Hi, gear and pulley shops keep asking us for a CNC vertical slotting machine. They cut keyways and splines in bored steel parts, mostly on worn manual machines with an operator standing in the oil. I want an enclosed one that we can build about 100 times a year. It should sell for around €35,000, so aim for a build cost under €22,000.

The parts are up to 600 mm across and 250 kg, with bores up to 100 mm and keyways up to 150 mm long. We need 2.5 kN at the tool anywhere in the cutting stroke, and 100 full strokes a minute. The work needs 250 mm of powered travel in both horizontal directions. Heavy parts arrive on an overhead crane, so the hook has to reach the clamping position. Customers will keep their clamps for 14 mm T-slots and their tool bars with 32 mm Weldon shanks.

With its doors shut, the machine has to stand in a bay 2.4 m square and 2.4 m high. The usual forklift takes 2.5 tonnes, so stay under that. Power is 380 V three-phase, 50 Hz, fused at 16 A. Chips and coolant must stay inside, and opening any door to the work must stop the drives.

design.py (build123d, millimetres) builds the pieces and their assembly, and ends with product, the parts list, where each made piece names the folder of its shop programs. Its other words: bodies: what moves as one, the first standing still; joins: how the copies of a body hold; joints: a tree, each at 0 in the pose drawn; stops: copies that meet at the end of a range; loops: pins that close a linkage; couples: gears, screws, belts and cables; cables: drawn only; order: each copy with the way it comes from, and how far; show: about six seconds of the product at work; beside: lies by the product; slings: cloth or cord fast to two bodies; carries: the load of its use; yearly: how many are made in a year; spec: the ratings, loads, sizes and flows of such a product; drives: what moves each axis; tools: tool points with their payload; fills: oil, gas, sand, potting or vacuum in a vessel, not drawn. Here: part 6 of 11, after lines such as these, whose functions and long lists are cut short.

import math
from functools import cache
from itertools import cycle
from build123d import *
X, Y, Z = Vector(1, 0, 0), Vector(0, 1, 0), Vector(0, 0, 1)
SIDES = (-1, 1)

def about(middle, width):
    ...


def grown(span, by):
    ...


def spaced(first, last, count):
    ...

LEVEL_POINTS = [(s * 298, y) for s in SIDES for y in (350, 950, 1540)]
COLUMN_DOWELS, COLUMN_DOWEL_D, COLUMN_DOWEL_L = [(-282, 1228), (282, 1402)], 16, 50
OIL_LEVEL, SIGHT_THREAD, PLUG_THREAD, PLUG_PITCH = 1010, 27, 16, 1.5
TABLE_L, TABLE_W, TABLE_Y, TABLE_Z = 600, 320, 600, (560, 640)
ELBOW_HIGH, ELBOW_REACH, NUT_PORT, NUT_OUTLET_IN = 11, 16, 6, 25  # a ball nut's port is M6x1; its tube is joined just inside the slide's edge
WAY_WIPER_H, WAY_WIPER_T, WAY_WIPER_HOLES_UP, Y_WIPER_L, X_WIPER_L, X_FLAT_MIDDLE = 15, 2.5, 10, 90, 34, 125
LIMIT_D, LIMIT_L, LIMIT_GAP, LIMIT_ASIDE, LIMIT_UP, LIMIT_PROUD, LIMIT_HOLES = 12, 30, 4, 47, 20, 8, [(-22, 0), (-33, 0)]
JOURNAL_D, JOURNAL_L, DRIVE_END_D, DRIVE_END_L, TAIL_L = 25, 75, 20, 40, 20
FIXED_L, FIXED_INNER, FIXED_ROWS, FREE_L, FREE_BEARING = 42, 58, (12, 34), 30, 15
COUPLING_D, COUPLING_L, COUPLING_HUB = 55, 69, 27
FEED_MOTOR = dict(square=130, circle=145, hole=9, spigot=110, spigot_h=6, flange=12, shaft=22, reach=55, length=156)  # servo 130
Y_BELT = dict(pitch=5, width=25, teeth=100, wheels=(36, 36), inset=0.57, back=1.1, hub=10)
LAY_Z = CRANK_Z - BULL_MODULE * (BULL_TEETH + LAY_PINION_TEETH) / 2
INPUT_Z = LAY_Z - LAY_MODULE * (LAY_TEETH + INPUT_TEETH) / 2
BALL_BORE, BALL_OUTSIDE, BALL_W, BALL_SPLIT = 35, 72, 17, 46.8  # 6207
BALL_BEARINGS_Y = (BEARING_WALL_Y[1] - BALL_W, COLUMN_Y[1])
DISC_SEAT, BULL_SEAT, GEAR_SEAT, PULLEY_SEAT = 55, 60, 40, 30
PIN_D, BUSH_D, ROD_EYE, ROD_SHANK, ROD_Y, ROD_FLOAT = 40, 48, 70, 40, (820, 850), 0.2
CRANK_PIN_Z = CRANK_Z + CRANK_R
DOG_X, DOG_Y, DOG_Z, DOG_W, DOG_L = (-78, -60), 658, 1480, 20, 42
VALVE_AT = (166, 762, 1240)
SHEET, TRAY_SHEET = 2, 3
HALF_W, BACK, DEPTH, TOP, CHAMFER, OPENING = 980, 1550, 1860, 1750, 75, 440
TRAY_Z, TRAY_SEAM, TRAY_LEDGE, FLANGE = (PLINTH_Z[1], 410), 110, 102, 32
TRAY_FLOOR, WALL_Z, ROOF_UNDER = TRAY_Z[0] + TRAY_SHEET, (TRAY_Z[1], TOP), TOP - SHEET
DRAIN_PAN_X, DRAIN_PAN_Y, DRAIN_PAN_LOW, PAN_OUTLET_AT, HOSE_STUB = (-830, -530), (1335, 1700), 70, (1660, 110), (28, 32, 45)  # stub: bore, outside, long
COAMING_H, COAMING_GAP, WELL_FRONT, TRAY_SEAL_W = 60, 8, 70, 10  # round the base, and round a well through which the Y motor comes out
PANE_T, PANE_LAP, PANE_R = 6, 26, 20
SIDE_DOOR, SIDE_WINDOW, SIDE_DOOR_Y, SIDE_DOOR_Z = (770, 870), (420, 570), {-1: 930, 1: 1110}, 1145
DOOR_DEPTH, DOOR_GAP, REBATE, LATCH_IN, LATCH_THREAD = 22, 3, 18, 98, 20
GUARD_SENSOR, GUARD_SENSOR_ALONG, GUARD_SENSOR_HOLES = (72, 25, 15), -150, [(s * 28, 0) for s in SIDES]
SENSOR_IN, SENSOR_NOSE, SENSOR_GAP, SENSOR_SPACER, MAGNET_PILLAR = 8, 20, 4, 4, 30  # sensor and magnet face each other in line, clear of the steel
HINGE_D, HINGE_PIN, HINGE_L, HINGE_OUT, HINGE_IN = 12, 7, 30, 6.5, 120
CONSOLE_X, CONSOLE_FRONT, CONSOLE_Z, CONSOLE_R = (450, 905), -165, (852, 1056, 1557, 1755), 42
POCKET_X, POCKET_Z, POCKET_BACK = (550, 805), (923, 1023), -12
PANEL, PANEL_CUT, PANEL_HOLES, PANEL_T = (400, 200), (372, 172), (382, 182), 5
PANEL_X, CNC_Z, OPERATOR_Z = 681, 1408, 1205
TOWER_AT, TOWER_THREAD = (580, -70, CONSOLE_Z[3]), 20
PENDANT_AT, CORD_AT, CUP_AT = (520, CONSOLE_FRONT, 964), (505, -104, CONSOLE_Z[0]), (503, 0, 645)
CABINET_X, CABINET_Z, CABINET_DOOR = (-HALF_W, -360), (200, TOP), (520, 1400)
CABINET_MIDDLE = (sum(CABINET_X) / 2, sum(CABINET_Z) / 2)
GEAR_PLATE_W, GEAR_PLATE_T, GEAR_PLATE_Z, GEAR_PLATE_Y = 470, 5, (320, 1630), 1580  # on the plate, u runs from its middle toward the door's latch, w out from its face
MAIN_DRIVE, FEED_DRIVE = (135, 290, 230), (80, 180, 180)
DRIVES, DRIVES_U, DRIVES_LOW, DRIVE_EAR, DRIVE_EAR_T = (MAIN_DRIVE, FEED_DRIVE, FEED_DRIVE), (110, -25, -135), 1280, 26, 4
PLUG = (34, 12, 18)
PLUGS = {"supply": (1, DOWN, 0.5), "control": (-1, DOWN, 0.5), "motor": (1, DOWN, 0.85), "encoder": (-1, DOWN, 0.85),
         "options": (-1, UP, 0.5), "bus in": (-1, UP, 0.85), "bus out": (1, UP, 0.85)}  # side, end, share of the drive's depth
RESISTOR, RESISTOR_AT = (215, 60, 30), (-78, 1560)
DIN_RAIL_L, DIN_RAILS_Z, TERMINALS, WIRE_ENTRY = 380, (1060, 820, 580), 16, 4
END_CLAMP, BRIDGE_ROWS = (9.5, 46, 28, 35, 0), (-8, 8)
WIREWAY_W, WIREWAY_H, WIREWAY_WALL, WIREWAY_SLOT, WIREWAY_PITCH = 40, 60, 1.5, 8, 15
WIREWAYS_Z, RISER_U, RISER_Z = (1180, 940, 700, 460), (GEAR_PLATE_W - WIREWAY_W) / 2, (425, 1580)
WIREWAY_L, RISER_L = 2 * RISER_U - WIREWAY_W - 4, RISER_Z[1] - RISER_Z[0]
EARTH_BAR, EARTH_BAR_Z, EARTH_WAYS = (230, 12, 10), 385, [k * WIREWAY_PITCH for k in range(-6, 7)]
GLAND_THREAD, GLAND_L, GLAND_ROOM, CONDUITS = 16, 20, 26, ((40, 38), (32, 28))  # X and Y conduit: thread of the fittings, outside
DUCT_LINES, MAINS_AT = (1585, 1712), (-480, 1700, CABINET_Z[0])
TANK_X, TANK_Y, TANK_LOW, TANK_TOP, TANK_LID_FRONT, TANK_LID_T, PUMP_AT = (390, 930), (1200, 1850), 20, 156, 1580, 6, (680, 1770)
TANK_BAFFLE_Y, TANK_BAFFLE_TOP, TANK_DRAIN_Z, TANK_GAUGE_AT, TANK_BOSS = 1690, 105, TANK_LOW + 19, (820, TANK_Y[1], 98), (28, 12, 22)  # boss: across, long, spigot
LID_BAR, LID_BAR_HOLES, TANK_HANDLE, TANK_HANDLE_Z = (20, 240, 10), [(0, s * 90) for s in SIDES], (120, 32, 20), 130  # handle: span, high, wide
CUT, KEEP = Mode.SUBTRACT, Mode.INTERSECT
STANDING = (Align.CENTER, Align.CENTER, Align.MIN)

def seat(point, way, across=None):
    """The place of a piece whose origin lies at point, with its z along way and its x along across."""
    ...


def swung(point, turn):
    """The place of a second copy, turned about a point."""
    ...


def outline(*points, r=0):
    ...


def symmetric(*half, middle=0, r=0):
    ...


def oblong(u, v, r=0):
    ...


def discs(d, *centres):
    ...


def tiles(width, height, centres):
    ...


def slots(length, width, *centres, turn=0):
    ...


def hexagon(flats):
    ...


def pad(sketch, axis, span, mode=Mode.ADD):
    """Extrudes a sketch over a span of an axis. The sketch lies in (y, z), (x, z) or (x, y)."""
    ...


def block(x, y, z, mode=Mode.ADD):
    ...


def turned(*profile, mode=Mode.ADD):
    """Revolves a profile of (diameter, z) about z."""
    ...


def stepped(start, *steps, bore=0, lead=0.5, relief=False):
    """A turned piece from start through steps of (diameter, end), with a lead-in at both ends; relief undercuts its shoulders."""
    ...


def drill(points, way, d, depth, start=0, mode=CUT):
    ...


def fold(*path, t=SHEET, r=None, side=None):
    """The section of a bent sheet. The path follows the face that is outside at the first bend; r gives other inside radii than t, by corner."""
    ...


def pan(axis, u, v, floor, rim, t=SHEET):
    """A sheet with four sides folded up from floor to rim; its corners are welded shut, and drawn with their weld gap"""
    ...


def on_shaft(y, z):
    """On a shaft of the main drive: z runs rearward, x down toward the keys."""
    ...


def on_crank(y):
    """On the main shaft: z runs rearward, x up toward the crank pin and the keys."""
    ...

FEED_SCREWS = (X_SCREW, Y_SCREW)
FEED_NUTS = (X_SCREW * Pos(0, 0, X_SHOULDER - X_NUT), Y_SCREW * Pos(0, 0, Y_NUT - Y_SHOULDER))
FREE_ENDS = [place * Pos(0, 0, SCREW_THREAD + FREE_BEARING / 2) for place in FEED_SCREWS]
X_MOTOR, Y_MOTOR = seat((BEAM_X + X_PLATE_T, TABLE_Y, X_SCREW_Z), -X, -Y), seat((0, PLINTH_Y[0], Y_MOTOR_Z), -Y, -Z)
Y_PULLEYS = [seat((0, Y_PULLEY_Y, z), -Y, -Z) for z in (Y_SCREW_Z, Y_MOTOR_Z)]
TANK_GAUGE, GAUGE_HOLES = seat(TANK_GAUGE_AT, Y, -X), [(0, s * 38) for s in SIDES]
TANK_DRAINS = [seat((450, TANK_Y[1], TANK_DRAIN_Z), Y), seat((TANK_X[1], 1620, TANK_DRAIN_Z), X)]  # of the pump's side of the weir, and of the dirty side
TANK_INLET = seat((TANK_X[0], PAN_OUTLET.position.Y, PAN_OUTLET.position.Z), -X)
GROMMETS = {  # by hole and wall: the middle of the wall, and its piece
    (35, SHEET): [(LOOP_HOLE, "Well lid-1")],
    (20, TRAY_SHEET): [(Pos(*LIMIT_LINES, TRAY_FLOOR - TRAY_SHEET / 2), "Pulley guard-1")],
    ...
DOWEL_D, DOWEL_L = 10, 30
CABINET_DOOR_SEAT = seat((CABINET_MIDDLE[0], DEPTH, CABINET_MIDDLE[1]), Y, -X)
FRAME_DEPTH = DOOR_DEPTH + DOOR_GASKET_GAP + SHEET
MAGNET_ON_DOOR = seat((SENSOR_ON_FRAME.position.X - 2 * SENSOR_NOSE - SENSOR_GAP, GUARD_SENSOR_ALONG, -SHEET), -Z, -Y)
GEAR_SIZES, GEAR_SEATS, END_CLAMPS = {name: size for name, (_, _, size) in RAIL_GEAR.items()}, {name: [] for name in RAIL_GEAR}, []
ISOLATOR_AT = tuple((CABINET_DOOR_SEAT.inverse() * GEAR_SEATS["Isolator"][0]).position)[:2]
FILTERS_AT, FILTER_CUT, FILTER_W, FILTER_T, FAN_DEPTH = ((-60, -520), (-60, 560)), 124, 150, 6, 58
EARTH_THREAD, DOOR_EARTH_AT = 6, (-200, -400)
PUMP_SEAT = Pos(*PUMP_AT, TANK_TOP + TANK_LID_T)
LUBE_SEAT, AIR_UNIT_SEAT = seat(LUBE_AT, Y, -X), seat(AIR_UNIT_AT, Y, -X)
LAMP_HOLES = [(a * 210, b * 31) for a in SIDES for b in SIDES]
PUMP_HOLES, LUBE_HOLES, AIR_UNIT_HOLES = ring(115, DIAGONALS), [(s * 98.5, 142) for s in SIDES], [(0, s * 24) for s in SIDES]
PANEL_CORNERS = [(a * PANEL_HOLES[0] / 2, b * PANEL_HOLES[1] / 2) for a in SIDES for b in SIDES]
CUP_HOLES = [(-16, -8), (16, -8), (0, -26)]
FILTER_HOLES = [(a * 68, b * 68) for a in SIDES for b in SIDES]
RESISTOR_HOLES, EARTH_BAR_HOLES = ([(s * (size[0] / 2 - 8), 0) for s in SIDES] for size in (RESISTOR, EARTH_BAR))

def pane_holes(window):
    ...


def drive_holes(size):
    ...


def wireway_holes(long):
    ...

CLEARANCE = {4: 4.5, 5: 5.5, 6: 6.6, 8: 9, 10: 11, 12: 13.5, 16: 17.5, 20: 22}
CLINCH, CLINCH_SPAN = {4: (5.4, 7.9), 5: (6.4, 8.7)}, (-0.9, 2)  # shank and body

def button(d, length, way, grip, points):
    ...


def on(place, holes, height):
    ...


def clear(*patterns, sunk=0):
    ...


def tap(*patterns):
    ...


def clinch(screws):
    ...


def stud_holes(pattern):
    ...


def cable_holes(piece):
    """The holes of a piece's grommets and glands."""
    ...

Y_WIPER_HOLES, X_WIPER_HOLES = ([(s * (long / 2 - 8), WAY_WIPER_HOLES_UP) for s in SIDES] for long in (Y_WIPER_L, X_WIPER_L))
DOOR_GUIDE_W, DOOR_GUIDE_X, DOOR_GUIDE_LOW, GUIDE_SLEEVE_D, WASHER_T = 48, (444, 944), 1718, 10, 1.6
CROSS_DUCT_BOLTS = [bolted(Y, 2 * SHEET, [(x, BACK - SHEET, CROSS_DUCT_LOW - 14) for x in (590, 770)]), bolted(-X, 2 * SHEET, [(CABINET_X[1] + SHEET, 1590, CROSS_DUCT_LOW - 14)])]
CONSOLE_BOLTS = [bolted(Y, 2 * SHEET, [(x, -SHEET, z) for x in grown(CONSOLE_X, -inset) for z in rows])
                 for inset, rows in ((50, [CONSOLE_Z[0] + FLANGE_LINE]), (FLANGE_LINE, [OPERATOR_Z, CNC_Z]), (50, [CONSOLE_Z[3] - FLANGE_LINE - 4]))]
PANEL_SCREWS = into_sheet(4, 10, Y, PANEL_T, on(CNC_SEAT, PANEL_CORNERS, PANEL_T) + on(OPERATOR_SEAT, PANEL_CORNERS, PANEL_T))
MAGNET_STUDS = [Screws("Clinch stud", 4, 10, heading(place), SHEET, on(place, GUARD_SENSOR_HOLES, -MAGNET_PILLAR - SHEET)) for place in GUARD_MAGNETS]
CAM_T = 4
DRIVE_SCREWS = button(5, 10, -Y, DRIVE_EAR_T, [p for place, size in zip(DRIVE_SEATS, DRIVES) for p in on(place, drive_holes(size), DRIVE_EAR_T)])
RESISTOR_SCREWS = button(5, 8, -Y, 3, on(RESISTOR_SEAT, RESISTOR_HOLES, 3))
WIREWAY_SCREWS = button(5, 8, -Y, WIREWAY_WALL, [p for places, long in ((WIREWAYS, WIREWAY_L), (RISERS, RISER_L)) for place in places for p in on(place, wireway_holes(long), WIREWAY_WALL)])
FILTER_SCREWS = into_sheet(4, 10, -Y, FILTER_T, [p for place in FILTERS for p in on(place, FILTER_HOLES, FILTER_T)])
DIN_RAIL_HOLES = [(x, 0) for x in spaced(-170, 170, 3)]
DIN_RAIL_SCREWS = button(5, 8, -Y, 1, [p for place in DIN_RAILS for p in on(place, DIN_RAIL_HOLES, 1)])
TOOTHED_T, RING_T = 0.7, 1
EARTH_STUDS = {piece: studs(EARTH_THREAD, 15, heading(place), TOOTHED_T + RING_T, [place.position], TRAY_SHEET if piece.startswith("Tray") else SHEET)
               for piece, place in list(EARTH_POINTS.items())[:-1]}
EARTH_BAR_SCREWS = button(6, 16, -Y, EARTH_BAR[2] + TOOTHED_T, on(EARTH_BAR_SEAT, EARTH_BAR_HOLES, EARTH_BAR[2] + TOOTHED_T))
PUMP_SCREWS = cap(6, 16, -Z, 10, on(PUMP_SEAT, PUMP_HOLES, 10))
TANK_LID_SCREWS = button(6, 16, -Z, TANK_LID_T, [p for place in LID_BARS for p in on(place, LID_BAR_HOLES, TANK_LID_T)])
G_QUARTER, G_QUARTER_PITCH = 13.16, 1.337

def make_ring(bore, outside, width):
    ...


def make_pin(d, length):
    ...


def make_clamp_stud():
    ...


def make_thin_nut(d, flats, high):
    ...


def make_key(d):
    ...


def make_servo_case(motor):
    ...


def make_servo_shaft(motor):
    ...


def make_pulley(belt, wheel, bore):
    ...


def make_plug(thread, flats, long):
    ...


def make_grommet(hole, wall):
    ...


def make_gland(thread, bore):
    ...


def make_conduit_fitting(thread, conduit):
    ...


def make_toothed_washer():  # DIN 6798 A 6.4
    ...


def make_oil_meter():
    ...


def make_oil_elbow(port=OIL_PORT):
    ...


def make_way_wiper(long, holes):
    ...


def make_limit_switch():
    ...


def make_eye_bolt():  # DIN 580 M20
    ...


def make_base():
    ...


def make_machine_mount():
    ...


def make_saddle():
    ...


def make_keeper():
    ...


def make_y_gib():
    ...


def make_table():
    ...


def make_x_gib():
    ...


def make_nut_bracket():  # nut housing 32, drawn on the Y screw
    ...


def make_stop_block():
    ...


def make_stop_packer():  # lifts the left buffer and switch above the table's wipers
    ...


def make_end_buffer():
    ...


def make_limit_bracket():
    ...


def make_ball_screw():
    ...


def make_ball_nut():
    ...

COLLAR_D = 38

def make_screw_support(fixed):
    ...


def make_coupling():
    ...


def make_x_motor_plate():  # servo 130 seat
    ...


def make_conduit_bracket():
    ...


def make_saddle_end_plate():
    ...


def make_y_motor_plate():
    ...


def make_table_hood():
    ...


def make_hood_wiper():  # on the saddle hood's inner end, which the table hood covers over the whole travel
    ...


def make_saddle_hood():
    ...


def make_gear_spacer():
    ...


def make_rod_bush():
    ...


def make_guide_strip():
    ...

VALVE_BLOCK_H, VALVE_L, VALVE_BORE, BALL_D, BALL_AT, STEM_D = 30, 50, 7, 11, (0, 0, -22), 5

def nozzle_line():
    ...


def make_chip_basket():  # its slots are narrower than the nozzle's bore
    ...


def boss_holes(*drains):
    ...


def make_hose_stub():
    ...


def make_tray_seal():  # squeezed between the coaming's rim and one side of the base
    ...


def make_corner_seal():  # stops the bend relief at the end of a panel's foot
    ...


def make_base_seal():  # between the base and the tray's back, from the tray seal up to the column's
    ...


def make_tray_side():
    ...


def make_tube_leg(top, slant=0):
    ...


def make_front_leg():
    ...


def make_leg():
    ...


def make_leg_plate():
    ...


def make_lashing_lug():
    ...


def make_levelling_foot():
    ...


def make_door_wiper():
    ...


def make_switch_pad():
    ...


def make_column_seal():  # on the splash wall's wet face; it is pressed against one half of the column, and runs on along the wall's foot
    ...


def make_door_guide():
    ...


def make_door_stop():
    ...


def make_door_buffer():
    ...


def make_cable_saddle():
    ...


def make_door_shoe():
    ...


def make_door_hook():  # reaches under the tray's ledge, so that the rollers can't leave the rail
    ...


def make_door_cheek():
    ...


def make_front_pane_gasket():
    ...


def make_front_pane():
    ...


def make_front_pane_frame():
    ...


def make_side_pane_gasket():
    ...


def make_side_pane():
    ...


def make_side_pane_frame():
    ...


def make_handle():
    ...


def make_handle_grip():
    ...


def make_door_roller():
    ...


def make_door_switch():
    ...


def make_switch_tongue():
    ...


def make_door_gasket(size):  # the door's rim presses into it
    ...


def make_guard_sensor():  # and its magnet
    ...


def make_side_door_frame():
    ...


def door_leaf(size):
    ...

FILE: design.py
def make_side_door():
    with BuildPart() as door:
        door_leaf(SIDE_DOOR)
        pad(oblong(*[about(0, n) for n in SIDE_WINDOW], PANE_R), "z", (-SHEET, 0), CUT)
        pad(discs(CLEARANCE[5], *pane_holes(SIDE_WINDOW)), "z", (-SHEET, 0), CUT)
        drill(on(MAGNET_ON_DOOR, GUARD_SENSOR_HOLES, 0), Z, MAGNET_STUDS[0].d, SHEET)
    return door.part


def make_cabinet_door():
    with BuildPart() as door:
        door_leaf(CABINET_DOOR)
        pad(discs(LATCH_THREAD + 0.3, ISOLATOR_AT) + discs(EARTH_THREAD, DOOR_EARTH_AT), "z", (-SHEET, 0), CUT)
        pad(tiles(FILTER_CUT, FILTER_CUT, FILTERS_AT), "z", (-SHEET, 0), CUT)
        pad(discs(CLINCH[FILTER_SCREWS.d][0], *[(u + a, v + b) for u, v in FILTERS_AT for a, b in FILTER_HOLES]), "z", (-SHEET, 0), CUT)
    return door.part


def make_hinge_half(s, hand=1):
    """The wall's half (s = -1), with the pin, or the door's; hand is -1 for a door that is hinged on its right."""
    with BuildPart() as half:
        pad(discs(HINGE_D, (0, HINGE_OUT)), "y", (0, s * HINGE_L))
        block((hand * s * 2, hand * s * 16), (s * 2, s * HINGE_L), (0, 3))
        pad(discs(HINGE_PIN if s < 0 else HINGE_PIN + 0.1, (0, HINGE_OUT)), "y", (0, 22 + s), Mode.ADD if s < 0 else CUT)
    return half.part


def make_latch_body():
    with BuildPart() as body:
        pad(oblong(about(0, 28), about(0, 94), 6), "z", (0, 2.5))
        pad(discs(LATCH_THREAD), "z", (-FRAME_DEPTH + 0.2, 0))
        pad(discs(12.1), "z", (-FRAME_DEPTH, 2.5), CUT)
    return body.part


def make_latch_handle():
    with BuildPart() as handle:
        pad(slots(56, 18, (0, -14), turn=90), "z", (2.6, 6))
        pad(discs(12), "z", (-FRAME_DEPTH, 2.6))
        block(about(0, 8), about(0, 8), (-FRAME_DEPTH - CAM_T + 0.2, -FRAME_DEPTH))
        pad(discs(5), "z", (-FRAME_DEPTH - CAM_T, 10 - FRAME_DEPTH), CUT)
    return handle.part


def make_latch_cam():
    back, face, tip, half, ramp = -FRAME_DEPTH - CAM_T, -FRAME_DEPTH, LATCH_IN - REBATE + 12, 11, 6
    with BuildPart() as cam:
        pad(oblong((-12, tip), (-half, half), 3), "z", (back, face))
        block(about(0, 8.1), about(0, 8.1), (back, face), CUT)
        pad(outline((tip - ramp, face), (tip, face), (tip, back + 1)), "y", (-half, half), CUT)  # the ramps draw the door onto its gasket
        for s in SIDES:
            pad(outline((s * (half - ramp), face), (s * half, face), (s * half, back + 1)), "x", (tip / 2, tip), CUT)
    return cam.part


# ---------------------------------------------------------------- console
def make_console_shell(open_end, closed_end, bolts):
    flange = closed_end + math.copysign(40, open_end - closed_end)
    with BuildPart() as shell:
        pad(fold((CONSOLE_FRONT, open_end), (CONSOLE_FRONT, closed_end), (0, closed_end), (0, flange), r={1: CONSOLE_R}), "x", grown(CONSOLE_X, -SHEET))
        clear(bolts)
    return shell.part


def make_console_top():
    with BuildPart() as top:
        add(make_console_shell(CONSOLE_Z[2] + 2, CONSOLE_Z[3], CONSOLE_BOLTS[2]))
        drill([TOWER_AT], -Z, TOWER_THREAD + 0.5, SHEET)
        cable_holes("Console top")
    return top.part


def make_console_bottom():
    with BuildPart() as bottom:
        add(make_console_shell(CONSOLE_Z[1] - 1, CONSOLE_Z[0], CONSOLE_BOLTS[0]))
        pad(oblong(POCKET_X, POCKET_Z, 2), "y", (CONSOLE_FRONT, CONSOLE_FRONT + SHEET), CUT)
        drill([CORD_AT], Z, LATCH_THREAD + 0.5, SHEET)
    return bottom.part


def make_console_cheek(open_end, closed_end):
    with BuildPart() as cheek:
        block(about(0, SHEET), (CONSOLE_FRONT, 0), (open_end, closed_end))
        fillet(cheek.edges().filter_by(Axis.X).sort_by_distance((0, CONSOLE_FRONT, closed_end))[0], CONSOLE_R + SHEET)
    return cheek.part


def make_console_top_cheek():
    return make_console_cheek(CONSOLE_Z[2] + 2, CONSOLE_Z[3])


def make_console_bottom_cheek():
    return make_console_cheek(CONSOLE_Z[1] - 1, CONSOLE_Z[0])


def make_console_pocket():
    (left, right), front = grown(POCKET_X, SHEET), CONSOLE_FRONT + SHEET
    with BuildPart() as pocket:
        pad(fold((left, front), (left, POCKET_BACK), (right, POCKET_BACK), (right, front)), "z", POCKET_Z)
    return pocket.part


def make_pocket_shelf():
    with BuildPart() as shelf:
        block(grown(POCKET_X, 2 * SHEET), (CONSOLE_FRONT + SHEET, POCKET_BACK + SHEET), about(0, SHEET))
    return shelf.part


def make_console_middle():
    left, right = CONSOLE_X
    with BuildPart() as middle:
        pad(fold((left + FLANGE, 0), (left, 0), (left, CONSOLE_FRONT), (right, CONSOLE_FRONT), (right, 0), (right - FLANGE, 0)), "z", CONSOLE_Z[1:3])
        pad(tiles(*PANEL_CUT, [(PANEL_X, CNC_Z), (PANEL_X, OPERATOR_Z)]), "y", (CONSOLE_FRONT, CONSOLE_FRONT + SHEET), CUT)
        clear(CONSOLE_BOLTS[1])
        clinch(PANEL_SCREWS)
        stud_holes(EARTH_STUDS["Console middle-1"])
    return middle.part


SCREEN = ((-169, 46), (-74, 90))
CNC_KEYS = [*((x, -87) for x in spaced(-153, 37, 10)), *((x, y) for x in spaced(77, 176, 6) for y in spaced(-78, 52, 8)), *((x, 74) for x in spaced(77, 176, 6)[3:])]
LAMP_WINDOW, PANEL_RIM, PANEL_CASE = ((69, 125), about(74, 16)), 4, 60
OPERATOR_KEYS = [(x, y) for x in (-67, -44, -21, 10, 33, 56, 84, 107) for y in (68, 43, 18, -20, -45, -70)]
KEY_SIZE, CNC_CASE, OPERATOR_CASE = (16, 13), about(0, PANEL_CUT[0] - 2), (-85, 125)
STOP_AT, START_AT, HOLD_AT, ON_AT, OFF_AT, LOCK_AT, KNOBS_AT = (-137, 0), (-151, -62), (-112, -62), (-147, 64), (-108, 64), (160, 64), ((156, 10), (156, -60))
LARGE_STEM, SMALL_STEM, STOP_TRAVEL = 22, 16, 4
CONTROLS = {LARGE_STEM: (STOP_AT, START_AT, HOLD_AT), SMALL_STEM: (ON_AT, OFF_AT, LOCK_AT, *KNOBS_AT)}
STEM_L, TAG_L = {LARGE_STEM: 40, SMALL_STEM: 30}, 7
WIRED = {START_AT: LARGE_STEM, HOLD_AT: LARGE_STEM, **dict.fromkeys(CONTROLS[SMALL_STEM], SMALL_STEM)}  # the controls that the operator panel reads
CNC_SOCKETS = {"supply": (110, 50), "bus": (70, 50), "tower": (-100, 50), "panel": (20, -50), "pendant": (-160, -50)}
OPERATOR_SOCKETS = dict(zip((*WIRED, "link"), ((-30, -62), (-65, -62), (-30, 64), (-65, 64), (100, 64), (100, 36), (100, -60), (20, 50))))


def panel_face(mode=Mode.ADD):
    """A panel's plate, which lies in the rebate of its frame."""
    for rim, span in ((PANEL_RIM, (1.5, PANEL_T)), (PANEL_RIM + 1, (0, 1.5))):
        pad(oblong(*[about(0, n - 2 * rim) for n in PANEL], 6), "z", span, mode)


def make_panel_frame():
    with BuildPart() as frame:
        pad(oblong(*[about(0, n) for n in PANEL], 10), "z", (0, PANEL_T))
        chamfer(frame.edges().group_by(Axis.Z)[-1], 2)
        panel_face(CUT)
    return frame.part


def make_panel_plate(keys, case, sockets, controls=()):
    with BuildPart() as plate:
        panel_face()
        block(case, about(0, PANEL_CUT[1] - 2), (8 - PANEL_CASE, 0))
        pad(tiles(26, 14, sockets), "z", (-PANEL_CASE, 0))
        pad(tiles(4, 40, [(x, 0) for x in range(int(case[0]) + 30, int(case[1]) - 25, 10)]), "z", (-PANEL_CASE, 11 - PANEL_CASE), CUT)  # vents
        for stem, places in controls:
            pad(discs(stem + 0.3, *places), "z", (0, PANEL_T), CUT)
        if not controls:
            pad(oblong(*LAMP_WINDOW, 2), "z", (PANEL_T - 1, PANEL_T), CUT)
        pad(discs(CLEARANCE[4], *PANEL_CORNERS), "z", (0, PANEL_T), CUT)
        add(make_keypad(keys), mode=CUT)
    return plate.part


def make_keypad(keys):
    (left, right), (low, high) = ((min(n) - 8, max(n) + 8) for n in zip(*keys))
    with BuildPart() as keypad:
        block((left, right), (low, high), (1, 2))
        pad(tiles(*KEY_SIZE, keys), "z", (2, PANEL_T + 2))
    return keypad.part


def make_screen():
    with BuildPart() as screen:
        pad(oblong(*SCREEN, 3), "z", (PANEL_T, PANEL_T + 2))
        block(*[grown(span, -12) for span in SCREEN], (PANEL_T + 1, PANEL_T + 2), CUT)
    return screen.part


def make_stop_switch():
    with BuildPart() as switch:
        stepped(-45, (LARGE_STEM, 0), (60, 1), (30, 16))
        pad(discs(20.1), "z", (2, 16), CUT)
    return switch.part


def make_stop_button():
    with BuildPart() as head:
        turned((0, 2 + STOP_TRAVEL), (20, 2 + STOP_TRAVEL), (20, 16 + STOP_TRAVEL), (40, 16 + STOP_TRAVEL), (40, 30), (34, 34), (0, 35))
    return head.part


def solder_tags(stem):
    pad(tiles(2.8, 0.8, [(0, s * 3) for s in SIDES]), "z", (-STEM_L[stem] - TAG_L, -STEM_L[stem]))


def make_round_button():
    with BuildPart() as head:
        stepped(-STEM_L[LARGE_STEM], (LARGE_STEM, 0), (29, 8), (23, 13), lead=1)
        solder_tags(LARGE_STEM)
    return head.part


def make_square_button():
    with BuildPart() as head:
        pad(oblong(about(0, 24), about(0, 19), 2), "z", (0, 9))
        pad(discs(SMALL_STEM), "z", (-STEM_L[SMALL_STEM], 0))
        solder_tags(SMALL_STEM)
    return head.part


@cache
def make_knob(d, wing, stem=SMALL_STEM):
    with BuildPart() as knob:
        stepped(0, (d, 4), (0.75 * d, 12))
        if stem:
            pad(discs(stem), "z", (-STEM_L[stem], 0))
            solder_tags(stem)
        pad(slots(d - 2, 0.2 * d), "z", (4, wing))
    return knob.part


TOWER_LENS, TOWER_SOCKET = (163, 345), 140


def make_tower_foot():
    with BuildPart() as foot:
        turned((10, -14), (TOWER_THREAD, -14), (TOWER_THREAD, 0), (42, 0), (42, 52), (28, 58), (26, 83), (32, 88), (52, 140), (52, TOWER_LENS[0]), (0, TOWER_LENS[0]), (0, TOWER_SOCKET), (10, TOWER_SOCKET))
    return foot.part


def make_tower_lens():
    with BuildPart() as lens:
        pad(discs(54), "z", TOWER_LENS)
        fillet(lens.edges().sort_by(Axis.Z)[-1], 16)
    return lens.part


PENDANT_T, PENDANT_WHEEL, PENDANT_FACE, PENDANT_TAIL = 34, (0, -30), (about(0, 58), (4, 66)), -124
MAGNET_D, MAGNET_T, MAGNETS_AT = 20, 5, [(s * 17, y) for s in SIDES for y in (45, -35)]


def make_pendant():
    with BuildPart() as pendant:
        pad(oblong(about(0, 68), (-30, 70), 14) + discs(76, PENDANT_WHEEL), "z", (0, PENDANT_T))
        pad(discs(18, (0, PENDANT_T / 2)), "y", (-92, -60))
        pad(discs(11, (0, PENDANT_T / 2)), "y", (PENDANT_TAIL, -92))
        pad(discs(MAGNET_D + 0.1, *MAGNETS_AT), "z", (0, MAGNET_T), CUT)
    return pendant.part


def make_pendant_plate():
    with BuildPart() as plate:
        pad(oblong(*PENDANT_FACE, 11), "z", (PENDANT_T, PENDANT_T + 1))
    return plate.part


def make_magnet():
    with BuildPart() as magnet:
        pad(discs(MAGNET_D), "z", (0, MAGNET_T))
    return magnet.part


def make_pendant_wheel():
    with BuildPart() as wheel:
        turned((0, 0), (60, 0), (60, 4), (48, 10), (46, 22), (0, 22))
        with BuildSketch(Plane.XY.offset(3)):
            with PolarLocations(29, 50):
                Rectangle(4, 0.5)
        extrude(amount=6, mode=CUT)  # ticks
        pad(discs(9, (15, 8)), "z", (22, 36))
    return wheel.part


def make_pendant_cup():
    with BuildPart() as cup:
        turned((0, 0), (90, 0), (84, 42), (58, 42), (58, 39), (78, 39), (84, 3), (0, 3))
        block(about(0, 100), (3, 50), (0, 42), CUT)
        block(about(0, 20), (-50, 0), (10, 42), CUT)  # way for the cord
        pad(discs(CLEARANCE[4], *CUP_HOLES), "z", (0, 3), CUT)
    return cup.part

# ---------------------------------------------------------------- cabinet and services
STANDOFF_POINTS = [(CABINET_MIDDLE[0] + s * (GEAR_PLATE_W / 2 - 20), GEAR_PLATE_Y, z) for s in SIDES for z in grown(GEAR_PLATE_Z, -20)]
GEAR_PLATE_SCREWS = button(8, 16, -Y, GEAR_PLATE_T, STANDOFF_POINTS)
GEAR_SCREWS = (DRIVE_SCREWS, RESISTOR_SCREWS, DIN_RAIL_SCREWS, WIREWAY_SCREWS, EARTH_BAR_SCREWS)


def make_cabinet():
    with BuildPart() as cabinet:
        pan("y", CABINET_X, CABINET_Z, BACK, DEPTH - SHEET)
        cable_holes("Cabinet")
        stud_holes(EARTH_STUDS["Cabinet-1"])
        drill([MAINS_AT], Z, LATCH_THREAD + 0.5, SHEET)
        cable_holes("Cabinet back")
        clear(CROSS_DUCT_BOLTS[1])
    return cabinet.part


def make_cabinet_face():
    with BuildPart() as face:
        pad(oblong(CABINET_X, CABINET_Z), "y", (DEPTH - SHEET, DEPTH))
        pad(oblong(*[about(at, n + 2 * DOOR_GAP) for at, n in zip(CABINET_MIDDLE, CABINET_DOOR)], 2), "y", (DEPTH - SHEET, DEPTH), CUT)
    return face.part


def make_plate_standoff():
    with BuildPart() as standoff:
        stepped(0, (25, GEAR_PLATE_Y - GEAR_PLATE_T - BACK - SHEET), bore=8)
    return standoff.part


def make_mounting_plate():
    with BuildPart() as plate:
        pad(oblong(about(CABINET_MIDDLE[0], GEAR_PLATE_W), GEAR_PLATE_Z, 5), "y", (GEAR_PLATE_Y - GEAR_PLATE_T, GEAR_PLATE_Y))
        clear(GEAR_PLATE_SCREWS)
        tap(*GEAR_SCREWS)
    return plate.part


def plug_at(size, name):
    side, end, share = PLUGS[name]
    return Vector(side * size[0] / 4, end * (size[1] / 2 + PLUG[1]), share * size[2])


def make_servo_drive(size):
    width, height, depth = size
    sink, gaps = 0.3 * depth, int(width / 10)
    with BuildPart() as drive:
        Box(width, height, depth, align=STANDING)
        chamfer(drive.edges().group_by(Axis.Z)[-1], 3)
        pad(tiles(6, sink, [(x, DRIVE_EAR_T + sink / 2) for x in spaced(*about(0, 10 * (gaps - 1)), gaps)]), "y", about(0, height), CUT)  # heat sink
        Box(width, height + 2 * DRIVE_EAR, DRIVE_EAR_T, align=STANDING)
        for x, y, z in (plug_at(size, name) for name in PLUGS):
            block(about(x, PLUG[0]), (0, y), about(z, PLUG[2]))
        block(about(0, 48), about(height / 2 - 24, 18), (depth - 2, depth), CUT)  # display
        pad(discs(8, *[(x, height / 2 - 46) for x in spaced(-21, 21, 4)]), "z", (depth, depth + 2))  # keys
        pad(tiles(width - 24, 3, [(0, y) for y in spaced(16 - height / 2, 0, gaps)]), "z", (depth - 2, depth), CUT)  # vents
        pad(discs(CLEARANCE[5], *drive_holes(size)), "z", (0, DRIVE_EAR_T), CUT)
    return drive.part


def make_braking_resistor():
    long, wide, high = RESISTOR
    with BuildPart() as resistor:
        Box(long - 32, wide, high, align=STANDING)
        pad(tiles(long, 3, [(0, y) for y in spaced(-24, 24, 9)]), "z", (high - 3, high), CUT)
        Box(long, wide, RESISTOR_SCREWS.grip, align=STANDING)
        pad(discs(CLEARANCE[5], *RESISTOR_HOLES), "z", (0, high), CUT)
    return resistor.part


def make_wireway(long, branches=()):
    """Slotted wiring duct; its walls are broken out where others branch off."""
    half, t, count = WIREWAY_W / 2, WIREWAY_WALL, int((long / 2 - 10) / WIREWAY_PITCH)
    fingers = [k * WIREWAY_PITCH for k in range(-count, count + 1) if all(abs(k * WIREWAY_PITCH - x) > half + 4 for x in branches)]
    with BuildPart() as duct:
        pad(symmetric((half, 0), (half, WIREWAY_H - 5), (half - 0.6, WIREWAY_H - 5), (half - 0.6, WIREWAY_H - 2), (half, WIREWAY_H - 2), (half, WIREWAY_H), (half - t, WIREWAY_H), (half - t, t)), "x", about(0, long))
        for wide, places in ((WIREWAY_SLOT, fingers), (WIREWAY_W - 4, branches)):
            if places:
                pad(tiles(wide, WIREWAY_H - 16, [(x, WIREWAY_H / 2) for x in places]), "y", about(0, WIREWAY_W), CUT)
        pad(discs(CLEARANCE[5], *wireway_holes(long)), "z", (0, t), CUT)
    return duct.part


def make_wireway_cover(long):
    half, t, top = WIREWAY_W / 2, WIREWAY_WALL, WIREWAY_H
    with BuildPart() as cover:
        pad(symmetric((half, top), (half, top - 2), (half - 0.5, top - 2), (half, top - 5), (half + t, top - 5), (half + t, top + t)), "x", about(0, long))
    return cover.part


def make_din_rail():  # top hat 35 x 7.5, EN 60715
    with BuildPart() as rail:
        pad(symmetric((13.5, 0), (13.5, 6.5), (17.5, 6.5), (17.5, 7.5), (12.5, 7.5), (12.5, 1)), "x", about(0, DIN_RAIL_L))
        pad(slots(15, 6.2, *DIN_RAIL_HOLES), "z", (0, 1), CUT)
    return rail.part


def pole_places(size):
    width, *_, poles = size
    return [(k + 0.5) * width / poles - width / 2 for k in range(poles)]


def wire_depth(size):
    return size[2] - 14


@cache
def make_rail_device(size):
    """A case that hooks on the top hat rail, with a wire entry and a clamping screw at both ends of each pole."""
    width, height, shoulders, front, poles = size
    with BuildPart() as device:
        pad(symmetric((height / 2, 2), (height / 2, shoulders), (height / 4, shoulders), (height / 4, front)), "x", about(0, width))
        block(about(0, width), about(0, 42), (2, 10))
        pad(symmetric((16, 2), (16, 6.3), (17.6, 6.3), (17.6, 7.5)), "x", about(0, width), CUT)
        for s in SIDES if poles else ():
            d = min(6, width / poles - 1.5)
            drill([(x, s * height / 2, wire_depth(size)) for x in pole_places(size)], Y * -s, d, WIRE_ENTRY)
            drill([(x, s * 3 * height / 8, shoulders) for x in pole_places(size)], -Z, d, 4)
    return device.part


def make_breaker(size):
    width, *_, front, _ = size
    with BuildPart() as breaker:
        add(make_rail_device(size))
        pad(outline((-6, front), (6, front), (12, front + 9), (7, front + 11)), "x", about(0, width - 6))  # toggle
    return breaker.part


def make_pump_breaker(size):
    front = size[3]
    with BuildPart() as breaker:
        add(make_rail_device(size))
        pad(discs(28), "z", (front, front + 3))
        pad(slots(26, 7, turn=90), "z", (front, front + 14))
    return breaker.part


def make_contactor(size):
    front = size[3]
    with BuildPart() as contactor:
        add(make_rail_device(size))
        block(about(0, 24), about(0, 12), (front - 4, front), CUT)
        block(about(0, 10), about(0, 8), (front - 4, front + 1))  # armature
    return contactor.part


def make_module(size):
    """Rail-mounted electronics, with vents in its ends and two lamps for each pole."""
    width, height, shoulders, front, _ = size
    with BuildPart() as module:
        add(make_rail_device(size))
        pad(discs(3, *[(x, s * height / 8) for x in pole_places(size) for s in SIDES]), "z", (front, front + 1))
        for s in SIDES:
            pad(tiles(width - 8, 2.5, [(0, z) for z in range(14, shoulders - 20, 6)]), "y", (s * (height / 2 - 2), s * height / 2), CUT)
    return module.part


BRIDGE_PIN, BRIDGE_PIN_L = 2.5, 16


def make_terminal(size):
    with BuildPart() as terminal:
        add(make_rail_device(size))
        drill([(0, y, size[3]) for y in BRIDGE_ROWS], -Z, BRIDGE_PIN, BRIDGE_PIN_L)
    return terminal.part


def make_terminal_bridge():
    pitch, *_, front, _ = GEAR_SIZES["Terminal"]
    with BuildPart() as bridge:
        block(grown((0, pitch * (TERMINALS - 1)), 2.5), about(0, 4), (front, front + 5))
        pad(discs(BRIDGE_PIN, *[(k * pitch, 0) for k in range(TERMINALS)]), "z", (front - BRIDGE_PIN_L, front))
    return bridge.part


def make_earth_bar():
    _, wide, high = EARTH_BAR
    with BuildPart() as bar:
        Box(*EARTH_BAR, align=STANDING)
        pad(discs(4.2, *[(x, high / 2) for x in EARTH_WAYS]), "y", about(0, wide), CUT)
        pad(discs(7, *[(x, 0) for x in EARTH_WAYS]), "z", (high, high + 3))  # clamping screws
        block(about(0, EARTH_BAR[0]), about(0, 1), (high + 1.5, high + 3), CUT)
        pad(discs(CLEARANCE[6], *EARTH_BAR_HOLES), "z", (0, high), CUT)
    return bar.part


RING_TAIL = (0, 24, 3)


def make_ring_terminal():
    with BuildPart() as terminal:
        pad(discs(12) + oblong(about(0, 6), (0, 14)) - discs(6.4), "z", (0, RING_T))
        drill([RING_TAIL], -Y, 6, 12, mode=Mode.ADD)
    return terminal.part


ISOLATOR_SHAFT, COUPLING_DEPTH = 6, 16


def make_isolator_handle():
    with BuildPart() as handle:
        pad(oblong(about(0, 64), about(0, 64), 5), "z", (0, 5))
        stepped(-COUPLING_DEPTH, (LATCH_THREAD, 0), (52, 16))
        pad(slots(60, 14), "z", (16, 34))
        block(about(0, ISOLATOR_SHAFT + 6), about(0, ISOLATOR_SHAFT + 0.3), (-COUPLING_DEPTH, -SHEET), CUT)  # takes the shaft as the door swings shut
    return handle.part


def make_isolator(size):
    front = size[3]
    with BuildPart() as switch:
        add(make_rail_device(size))
        pad(discs(18), "z", (front, front + 14))
        block(about(0, ISOLATOR_SHAFT), about(0, ISOLATOR_SHAFT), (front, DEPTH - GEAR_PLATE_Y - 2 * SHEET))
    return switch.part


def make_filter(fan):
    body, mat = about(0, FILTER_CUT - 0.4), 20
    with BuildPart() as vent:
        pad(oblong(about(0, FILTER_W), about(0, FILTER_W), 4), "z", (0, FILTER_T))
        block(body, body, (-FAN_DEPTH if fan else -mat, 0))
        block(grown(body, -3), grown(body, -3), (-mat, 0), CUT)  # room of the mat
        pad(tiles(FILTER_CUT - 10, 6, [(0, y) for y in spaced(-50, 50, 9)]), "z", (0, FILTER_T), CUT)
        if fan:
            pad(discs(112) - discs(44), "z", (-FAN_DEPTH, -mat), CUT)
            for across in ((body, about(0, 5)), (about(0, 5), body)):
                block(*across, (-FAN_DEPTH, 4 - FAN_DEPTH))  # struts
            with Locations(*[Rot(0, 0, 360 * k / 7) * Pos(36, 0, -(FAN_DEPTH + mat) / 2) * Rot(40, 0, 0) for k in range(7)]):
                Box(34, 24, 1.5)  # blades
        pad(discs(CLEARANCE[4], *FILTER_HOLES), "z", (0, FILTER_T), CUT)
    return vent.part


def make_work_lamp():
    with BuildPart() as lamp:
        pad(discs(40, (0, 32)), "x", about(0, 540))
        for s in SIDES:
            block(about(s * 210, 16), about(0, 76), (0, SHEET))
            block(about(s * 210, 16), about(0, 24), (0, 20))
        pad(discs(CLEARANCE[5], *LAMP_HOLES), "z", (0, SHEET), CUT)
    return lamp.part


def make_coolant_tank():
    with BuildPart() as tank:
        pan("z", TANK_X, TANK_Y, TANK_LOW, TANK_TOP)
        boss_holes(*TANK_DRAINS)
        drill([TANK_INLET.position], X, HOSE_STUB[0], SHEET)
        drill(on(TANK_GAUGE, GAUGE_HOLES, 0), -Y, CLEARANCE[10], SHEET)
    return tank.part


def make_tank_baffle():  # a weir that keeps the fines of both returns from the pump
    half, floor, corner = (TANK_X[1] - TANK_X[0]) / 2 - SHEET, TANK_LOW + SHEET, 2 * SHEET
    with BuildPart() as baffle:
        pad(symmetric((half - corner, floor), (half, floor + corner), (half, TANK_BAFFLE_TOP), middle=sum(TANK_X) / 2), "y", (TANK_BAFFLE_Y - SHEET, TANK_BAFFLE_Y))
    return baffle.part


def make_tank_leg():
    return make_tube_leg(TANK_TOP - SHEET)


def make_cabinet_leg():
    return make_tube_leg(CABINET_Z[0])


def make_tank_boss():
    across, long, spigot = TANK_BOSS
    with BuildPart() as boss:
        stepped(-SHEET, (spigot, 0), (across, long), bore=PLUG_THREAD)
    return boss.part


def make_level_gauge():
    with BuildPart() as gauge:
        pad(slots(108, 32, turn=90), "z", (0, 22))
        pad(slots(52, 12, turn=90), "z", (18, 22), CUT)
        for hole in GAUGE_HOLES:
            pad(hexagon(17).moved(Pos(*hole)), "z", (22, 28))
        pad(discs(10, *GAUGE_HOLES), "z", (-14, 0))
        pad(discs(4, *GAUGE_HOLES), "z", (-14, 12), CUT)
    return gauge.part


def make_tank_lid():
    with BuildPart() as lid:
        block(TANK_X, (TANK_LID_FRONT, TANK_Y[1]), (TANK_TOP, TANK_TOP + TANK_LID_T))
        drill([PUMP_SEAT.position], -Z, 100, TANK_LID_T)
        tap(PUMP_SCREWS)
        clear(TANK_LID_SCREWS)
    return lid.part


def make_lid_bar():
    wide, long, thick = LID_BAR
    with BuildPart() as bar:
        pad(tiles(wide, long, [(0, 0)]) - discs(TANK_LID_SCREWS.d, *LID_BAR_HOLES), "z", (-thick, 0))
    return bar.part


def make_tank_handle():
    span, high, wide = TANK_HANDLE
    half = [(span / 2 + TRAY_SHEET + wide, 0), (span / 2, 0), (span / 2, high)]
    with BuildPart() as handle:
        pad(fold(*half, *[(-x, z) for x, z in reversed(half)], t=TRAY_SHEET), "y", about(0, wide))
    return handle.part


PUMP_PORT, PUMP_OUTLET = 26.44, (70, 0, 29)  # G3/4


def make_coolant_pump():
    with BuildPart() as pump:
        stepped(-120, (96, -80), (50, 0), (130, 10), (72, 58), (100, 150), lead=4)
        block(about(0, 64), (42, 86), (72, 136))  # terminal box
        drill([PUMP_OUTLET], -X, PUMP_PORT + 10, 40, mode=Mode.ADD)
        drill([PUMP_OUTLET], -X, PUMP_PORT, 15)
        pad(discs(38), "z", (-120, -110), CUT)
        pad(discs(7, *PUMP_HOLES), "z", (0, 10), CUT)
    return pump.part


LUBE_TEE, LUBE_TEE_REACH = (96, 175, 62), 16


def make_lube_pump():
    with BuildPart() as pump:
        pad(oblong(about(0, 171), (6, 121), 12), "y", (0, 130))
        block(about(0, 179), (130, 140), (0, 125))
        block(about(0, 215), (130, 154), (0, 6))
        block((-38, 80), (140, 250), (8, 117))
        pad(discs(34, (-62, 62)), "y", (140, 162))
        drill([LUBE_TEE], -X, 10, 16, mode=Mode.ADD)
        drill([LUBE_TEE], Y, 12, LUBE_TEE_REACH, -LUBE_TEE_REACH, Mode.ADD)
        drill([LUBE_TEE], Y, 6, LUBE_TEE_REACH, -LUBE_TEE_REACH)
        pad(discs(7, *LUBE_HOLES), "z", (0, 6), CUT)
    return pump.part


AIR_PORT = (47, 30)
AIR_FITTINGS = [AIR_UNIT_SEAT * seat((s * AIR_PORT[0], 0, AIR_PORT[1]), X * s) for s in SIDES]


def make_air_unit():
    with BuildPart() as unit:
        block(about(0, 2 * AIR_PORT[0]), about(0, 28), (10, 50))
        pad(discs(34, (-27, 30), (27, 30)), "y", (-88, 0))
        pad(discs(29, (-27, 30)), "y", (0, 68))
        pad(discs(38, (-27, 0)), "z", (49, 73))  # gauge
        block(about(0, 13), about(0, 61), (0, 4))
        block(about(0, 4), about(0, 24), (4, 10))
        pad(discs(CLEARANCE[5], *AIR_UNIT_HOLES), "z", (0, 4), CUT)
        for s in SIDES:
            drill([(s * AIR_PORT[0], 0, AIR_PORT[1])], X * -s, G_QUARTER, 9)
        pad(discs(8, (0, AIR_PORT[1])), "x", about(0, 2 * AIR_PORT[0]), CUT)
    return unit.part


def make_air_fitting():
    with BuildPart() as fitting:
        stepped(-8, (G_QUARTER, 0), (14, 18), (11, 21))
        pad(hexagon(17), "z", (0, 7))
        pad(discs(6), "z", (-8, 4), CUT)
        pad(discs(8), "z", (4, 21), CUT)
    return fitting.part


COUPLER_L = 46


def make_air_coupler():
    with BuildPart() as coupler:
        stepped(-16, (G_QUARTER, 0), (18, 14), (23, 34), (14, COUPLER_L), bore=6)
    return coupler.part


GUN_AT, GUN_L = seat((373, 62, 14), Vector(-1, -0.08, 0), Z), 175


def make_blow_gun():
    with BuildPart() as gun:
        turned((0, 0), (14, 0), (16, 30), (24, 34), (24, 75), (16, 82), (18, GUN_L - 30), (28, GUN_L - 18), (28, GUN_L + 6), (0, GUN_L + 12))
        with Locations(seat((0, 0, GUN_L - 5), Vector(0.6, 0.75, 0.3), Vector(0.75, -0.6, 0))):
            Cone(11, 3, 62, align=STANDING)
        pad(outline((8, GUN_L - 14), (30, GUN_L - 90), (34, GUN_L - 88), (14, GUN_L - 10)), "x", about(0, 10))  # trigger
    return gun.part


# ---------------------------------------------------------------- assembly
HERE = Location()


MAIN_SHAFT, LAYSHAFT, INPUT_SHAFT = on_crank(0), on_shaft(0, LAY_Z), on_shaft(0, INPUT_Z)
BALL_BEARINGS = [on_shaft(y, z) for z in (LAY_Z, INPUT_Z) for y in BALL_BEARINGS_Y]
ROD_SEAT = on_shaft(ROD_Y[0] + ROD_FLOAT, CRANK_PIN_Z)
SENSOR_SEAT = seat((DOG_X[0] - 2, DOG_Y, DOG_Z), X)
HOSE_ROOT = Vector(VALVE_AT) - Z * VALVE_L
NOZZLE_SEAT, VALVE_SEAT = seat(HOSE_ROOT + nozzle_line() @ 1, nozzle_line() % 1, Y), Pos(*VALVE_AT)
PENDANT_SEAT, ISOLATOR_SEAT = seat(PENDANT_AT, -Y, X), CABINET_DOOR_SEAT * Pos(*ISOLATOR_AT, 0)
FEED_CASES = (X_MOTOR * Rot(0, 0, 90), Y_MOTOR * Rot(0, 0, 180))
THIN_NUT_H = 4

if __name__ == "__main__":
    machine_mount, keeper, nut_bracket = make_machine_mount(), make_keeper(), make_nut_bracket()
    table_hood, hood_wiper, saddle_hood = make_table_hood(), make_hood_wiper(), make_saddle_hood()
    limit_bracket, limit_switch, limit_nut = make_limit_bracket(), make_limit_switch(), make_thin_nut(LIMIT_D, 17, THIN_NUT_H)
    stop_block, end_buffer, stop_packer, flange_elbow = make_stop_block(), make_end_buffer(), make_stop_packer(), make_oil_elbow(NUT_PORT)
    column_seal, base_seal, corner_seal, tank_boss, lid_bar = make_column_seal(), make_base_seal(), make_corner_seal(), make_tank_boss(), make_lid_bar()
    y_wiper, x_wiper, oil_meter, oil_elbow = make_way_wiper(Y_WIPER_L, Y_WIPER_HOLES), make_way_wiper(X_WIPER_L, X_WIPER_HOLES), make_oil_meter(), make_oil_elbow()
    column_dowel, tray_seal, grommets = make_pin(COLUMN_DOWEL_D, COLUMN_DOWEL_L), make_tray_seal(), {size: make_grommet(*size) for size in GROMMETS}
    ball_screw, ball_nut, fixed_support, free_support = make_ball_screw(), make_ball_nut(), make_screw_support(True), make_screw_support(False)
    fixed_bearing, free_bearing, lock_nut = (make_ring(JOURNAL_D, COLLAR_D, width) for width in (FIXED_INNER, FREE_BEARING, 12))
    feed_case, feed_shaft, feed_key, gear_key = make_servo_case(FEED_MOTOR), make_servo_shaft(FEED_MOTOR), make_key(DRIVE_END_D), make_key(GEAR_SEAT)
    outer_ring, inner_ring = make_ring(BALL_SPLIT + 0.1, BALL_OUTSIDE, BALL_W), make_ring(BALL_BORE, BALL_SPLIT, BALL_W)
    gear_spacer, dowel, eye_bolt, oil_plug = make_gear_spacer(), make_pin(DOWEL_D, DOWEL_L), make_eye_bolt(), make_plug(PLUG_THREAD, 17, 12)
    rod_bush, guide_strip, stud, washer = make_rod_bush(), make_guide_strip(), make_clamp_stud(), make_ring(17, 30, 3)
    sensor_nut, thin_nut = make_thin_nut(12, 17, THIN_NUT_H), make_thin_nut(LATCH_THREAD, 26, THIN_NUT_H)
    tray_side, leg, leg_plate, lug, foot = make_tray_side(), make_leg(), make_leg_plate(), make_lashing_lug(), make_levelling_foot()
    front_leg, cabinet_leg, chip_basket, hose_stub, tray_spacer = make_front_leg(), make_cabinet_leg(), make_chip_basket(), make_hose_stub(), make_ring(8.4, 25, COAMING_GAP)
    door_shoe, door_hook, sensor_spacer, magnet_pillar = make_door_shoe(), make_door_hook(), make_ring(4.3, 8, SENSOR_SPACER), make_thin_nut(4, 7, MAGNET_PILLAR)
    door_wiper, switch_pad, door_guide, door_stop, door_cheek = make_door_wiper(), make_switch_pad(), make_door_guide(), make_door_stop(), make_door_cheek()
    front_pane, front_pane_frame, side_pane, side_pane_frame = make_front_pane(), make_front_pane_frame(), make_side_pane(), make_side_pane_frame()
    handle, handle_grip, roller, door_switch, tongue = make_handle(), make_handle_grip(), make_door_roller(), make_door_switch(), make_switch_tongue()
    side_door, side_door_frame, hinge_pin, hinge_socket = make_side_door(), make_side_door_frame(), make_hinge_half(-1), make_hinge_half(1)
    right_hinge_pin, right_hinge_socket, tank_leg = make_hinge_half(-1, -1), make_hinge_half(1, -1), make_tank_leg()
    latch_body, latch_handle, latch_cam = make_latch_body(), make_latch_handle(), make_latch_cam()
    top_cheek, bottom_cheek, override_knob = make_console_top_cheek(), make_console_bottom_cheek(), make_knob(40, 22)
    large_nut, small_nut = make_thin_nut(LARGE_STEM, 27, THIN_NUT_H), make_thin_nut(SMALL_STEM, 19, THIN_NUT_H)
    standoff, feed_drive, din_rail, ring_terminal = make_plate_standoff(), make_servo_drive(FEED_DRIVE), make_din_rail(), make_ring_terminal()
    wireway, wireway_cover, riser, riser_cover = make_wireway(WIREWAY_L), make_wireway_cover(WIREWAY_L), make_wireway(RISER_L, [z - sum(RISER_Z) / 2 for z in WIREWAYS_Z]), make_wireway_cover(RISER_L)
    relay, safety_relay, terminal, terminal_bridge = make_module(GEAR_SIZES["Relay"]), make_module(GEAR_SIZES["Safety relay"]), make_terminal(GEAR_SIZES["Terminal"]), make_terminal_bridge()
    gland, gland_nut, cable_saddle, toothed_washer = make_gland(GLAND_THREAD, 10), make_thin_nut(GLAND_THREAD, 22, THIN_NUT_H), make_cable_saddle(), make_toothed_washer()
    x_fitting, x_fitting_nut, air_fitting = make_conduit_fitting(*CONDUITS[0]), make_thin_nut(CONDUITS[0][0], 46, THIN_NUT_H), make_air_fitting()
    guide_sleeve, guide_washer, door_buffer = make_ring(6.4, GUIDE_SLEEVE_D, ROOF_UNDER - DOOR_GUIDE_LOW), make_ring(6.4, 12, WASHER_T), make_door_buffer()
    front_pane_gasket, side_pane_gasket, side_door_gasket, guard_sensor = make_front_pane_gasket(), make_side_pane_gasket(), make_door_gasket(SIDE_DOOR), make_guard_sensor()
    pocket_shelf, panel_frame, magnet = make_pocket_shelf(), make_panel_frame(), make_magnet()
    assembly = Compound(children=[
        HERE * make_base(),  # Base-1
        *[Pos(x, y, 0) * machine_mount for x, y in LEVEL_POINTS],  # Machine foot
        HERE * make_saddle(),  # Saddle-1
        *[place * keeper for place in (HERE, swung((0, TABLE_Y, 0), (0, 0, 180)))],  # Keeper
        HERE * make_y_gib(),  # Y gib-1
        HERE * make_table(),  # Table-1
        HERE * make_x_gib(),  # X gib-1
        *[place * FEED_NUTS[1].inverse() * nut_bracket for place in FEED_NUTS],  # Nut bracket
        *[place * Rot(0, 0, -90) * ball_screw for place in FEED_SCREWS],  # Ball screw
        *[place * ball_nut for place in FEED_NUTS],  # Ball nut
        *[place * fixed_support for place in FEED_SCREWS],  # Fixed support
        *[place * Pos(0, 0, -FIXED_INNER) * fixed_bearing for place in FEED_SCREWS],  # Fixed bearing
        *[place * Pos(0, 0, -FIXED_INNER - 12) * lock_nut for place in FEED_SCREWS],  # Bearing lock nut
        *[place * free_support for place in FREE_ENDS],  # Free support
        *[place * Pos(0, 0, -FREE_BEARING / 2) * free_bearing for place in FREE_ENDS],  # Free bearing
        X_MOTOR * Pos(0, 0, FEED_MOTOR["reach"] - COUPLING_HUB) * make_coupling(),  # Coupling-1
        HERE * make_x_motor_plate(),  # X motor plate-1
        HERE * make_conduit_bracket(),  # Conduit bracket-1
        HERE * make_saddle_end_plate(),  # Saddle end plate-1
        HERE * make_y_motor_plate(),  # Y motor plate-1
        *[place * feed_case for place in FEED_CASES],  # Feed motor case
        *[place * feed_shaft for place in (X_MOTOR, Y_MOTOR)],  # Feed motor shaft
        Y_PULLEYS[0] * make_pulley(Y_BELT, 0, DRIVE_END_D),  # Y screw pulley-1
        Y_PULLEYS[1] * make_pulley(Y_BELT, 1, FEED_MOTOR["shaft"]),  # Y motor pulley-1
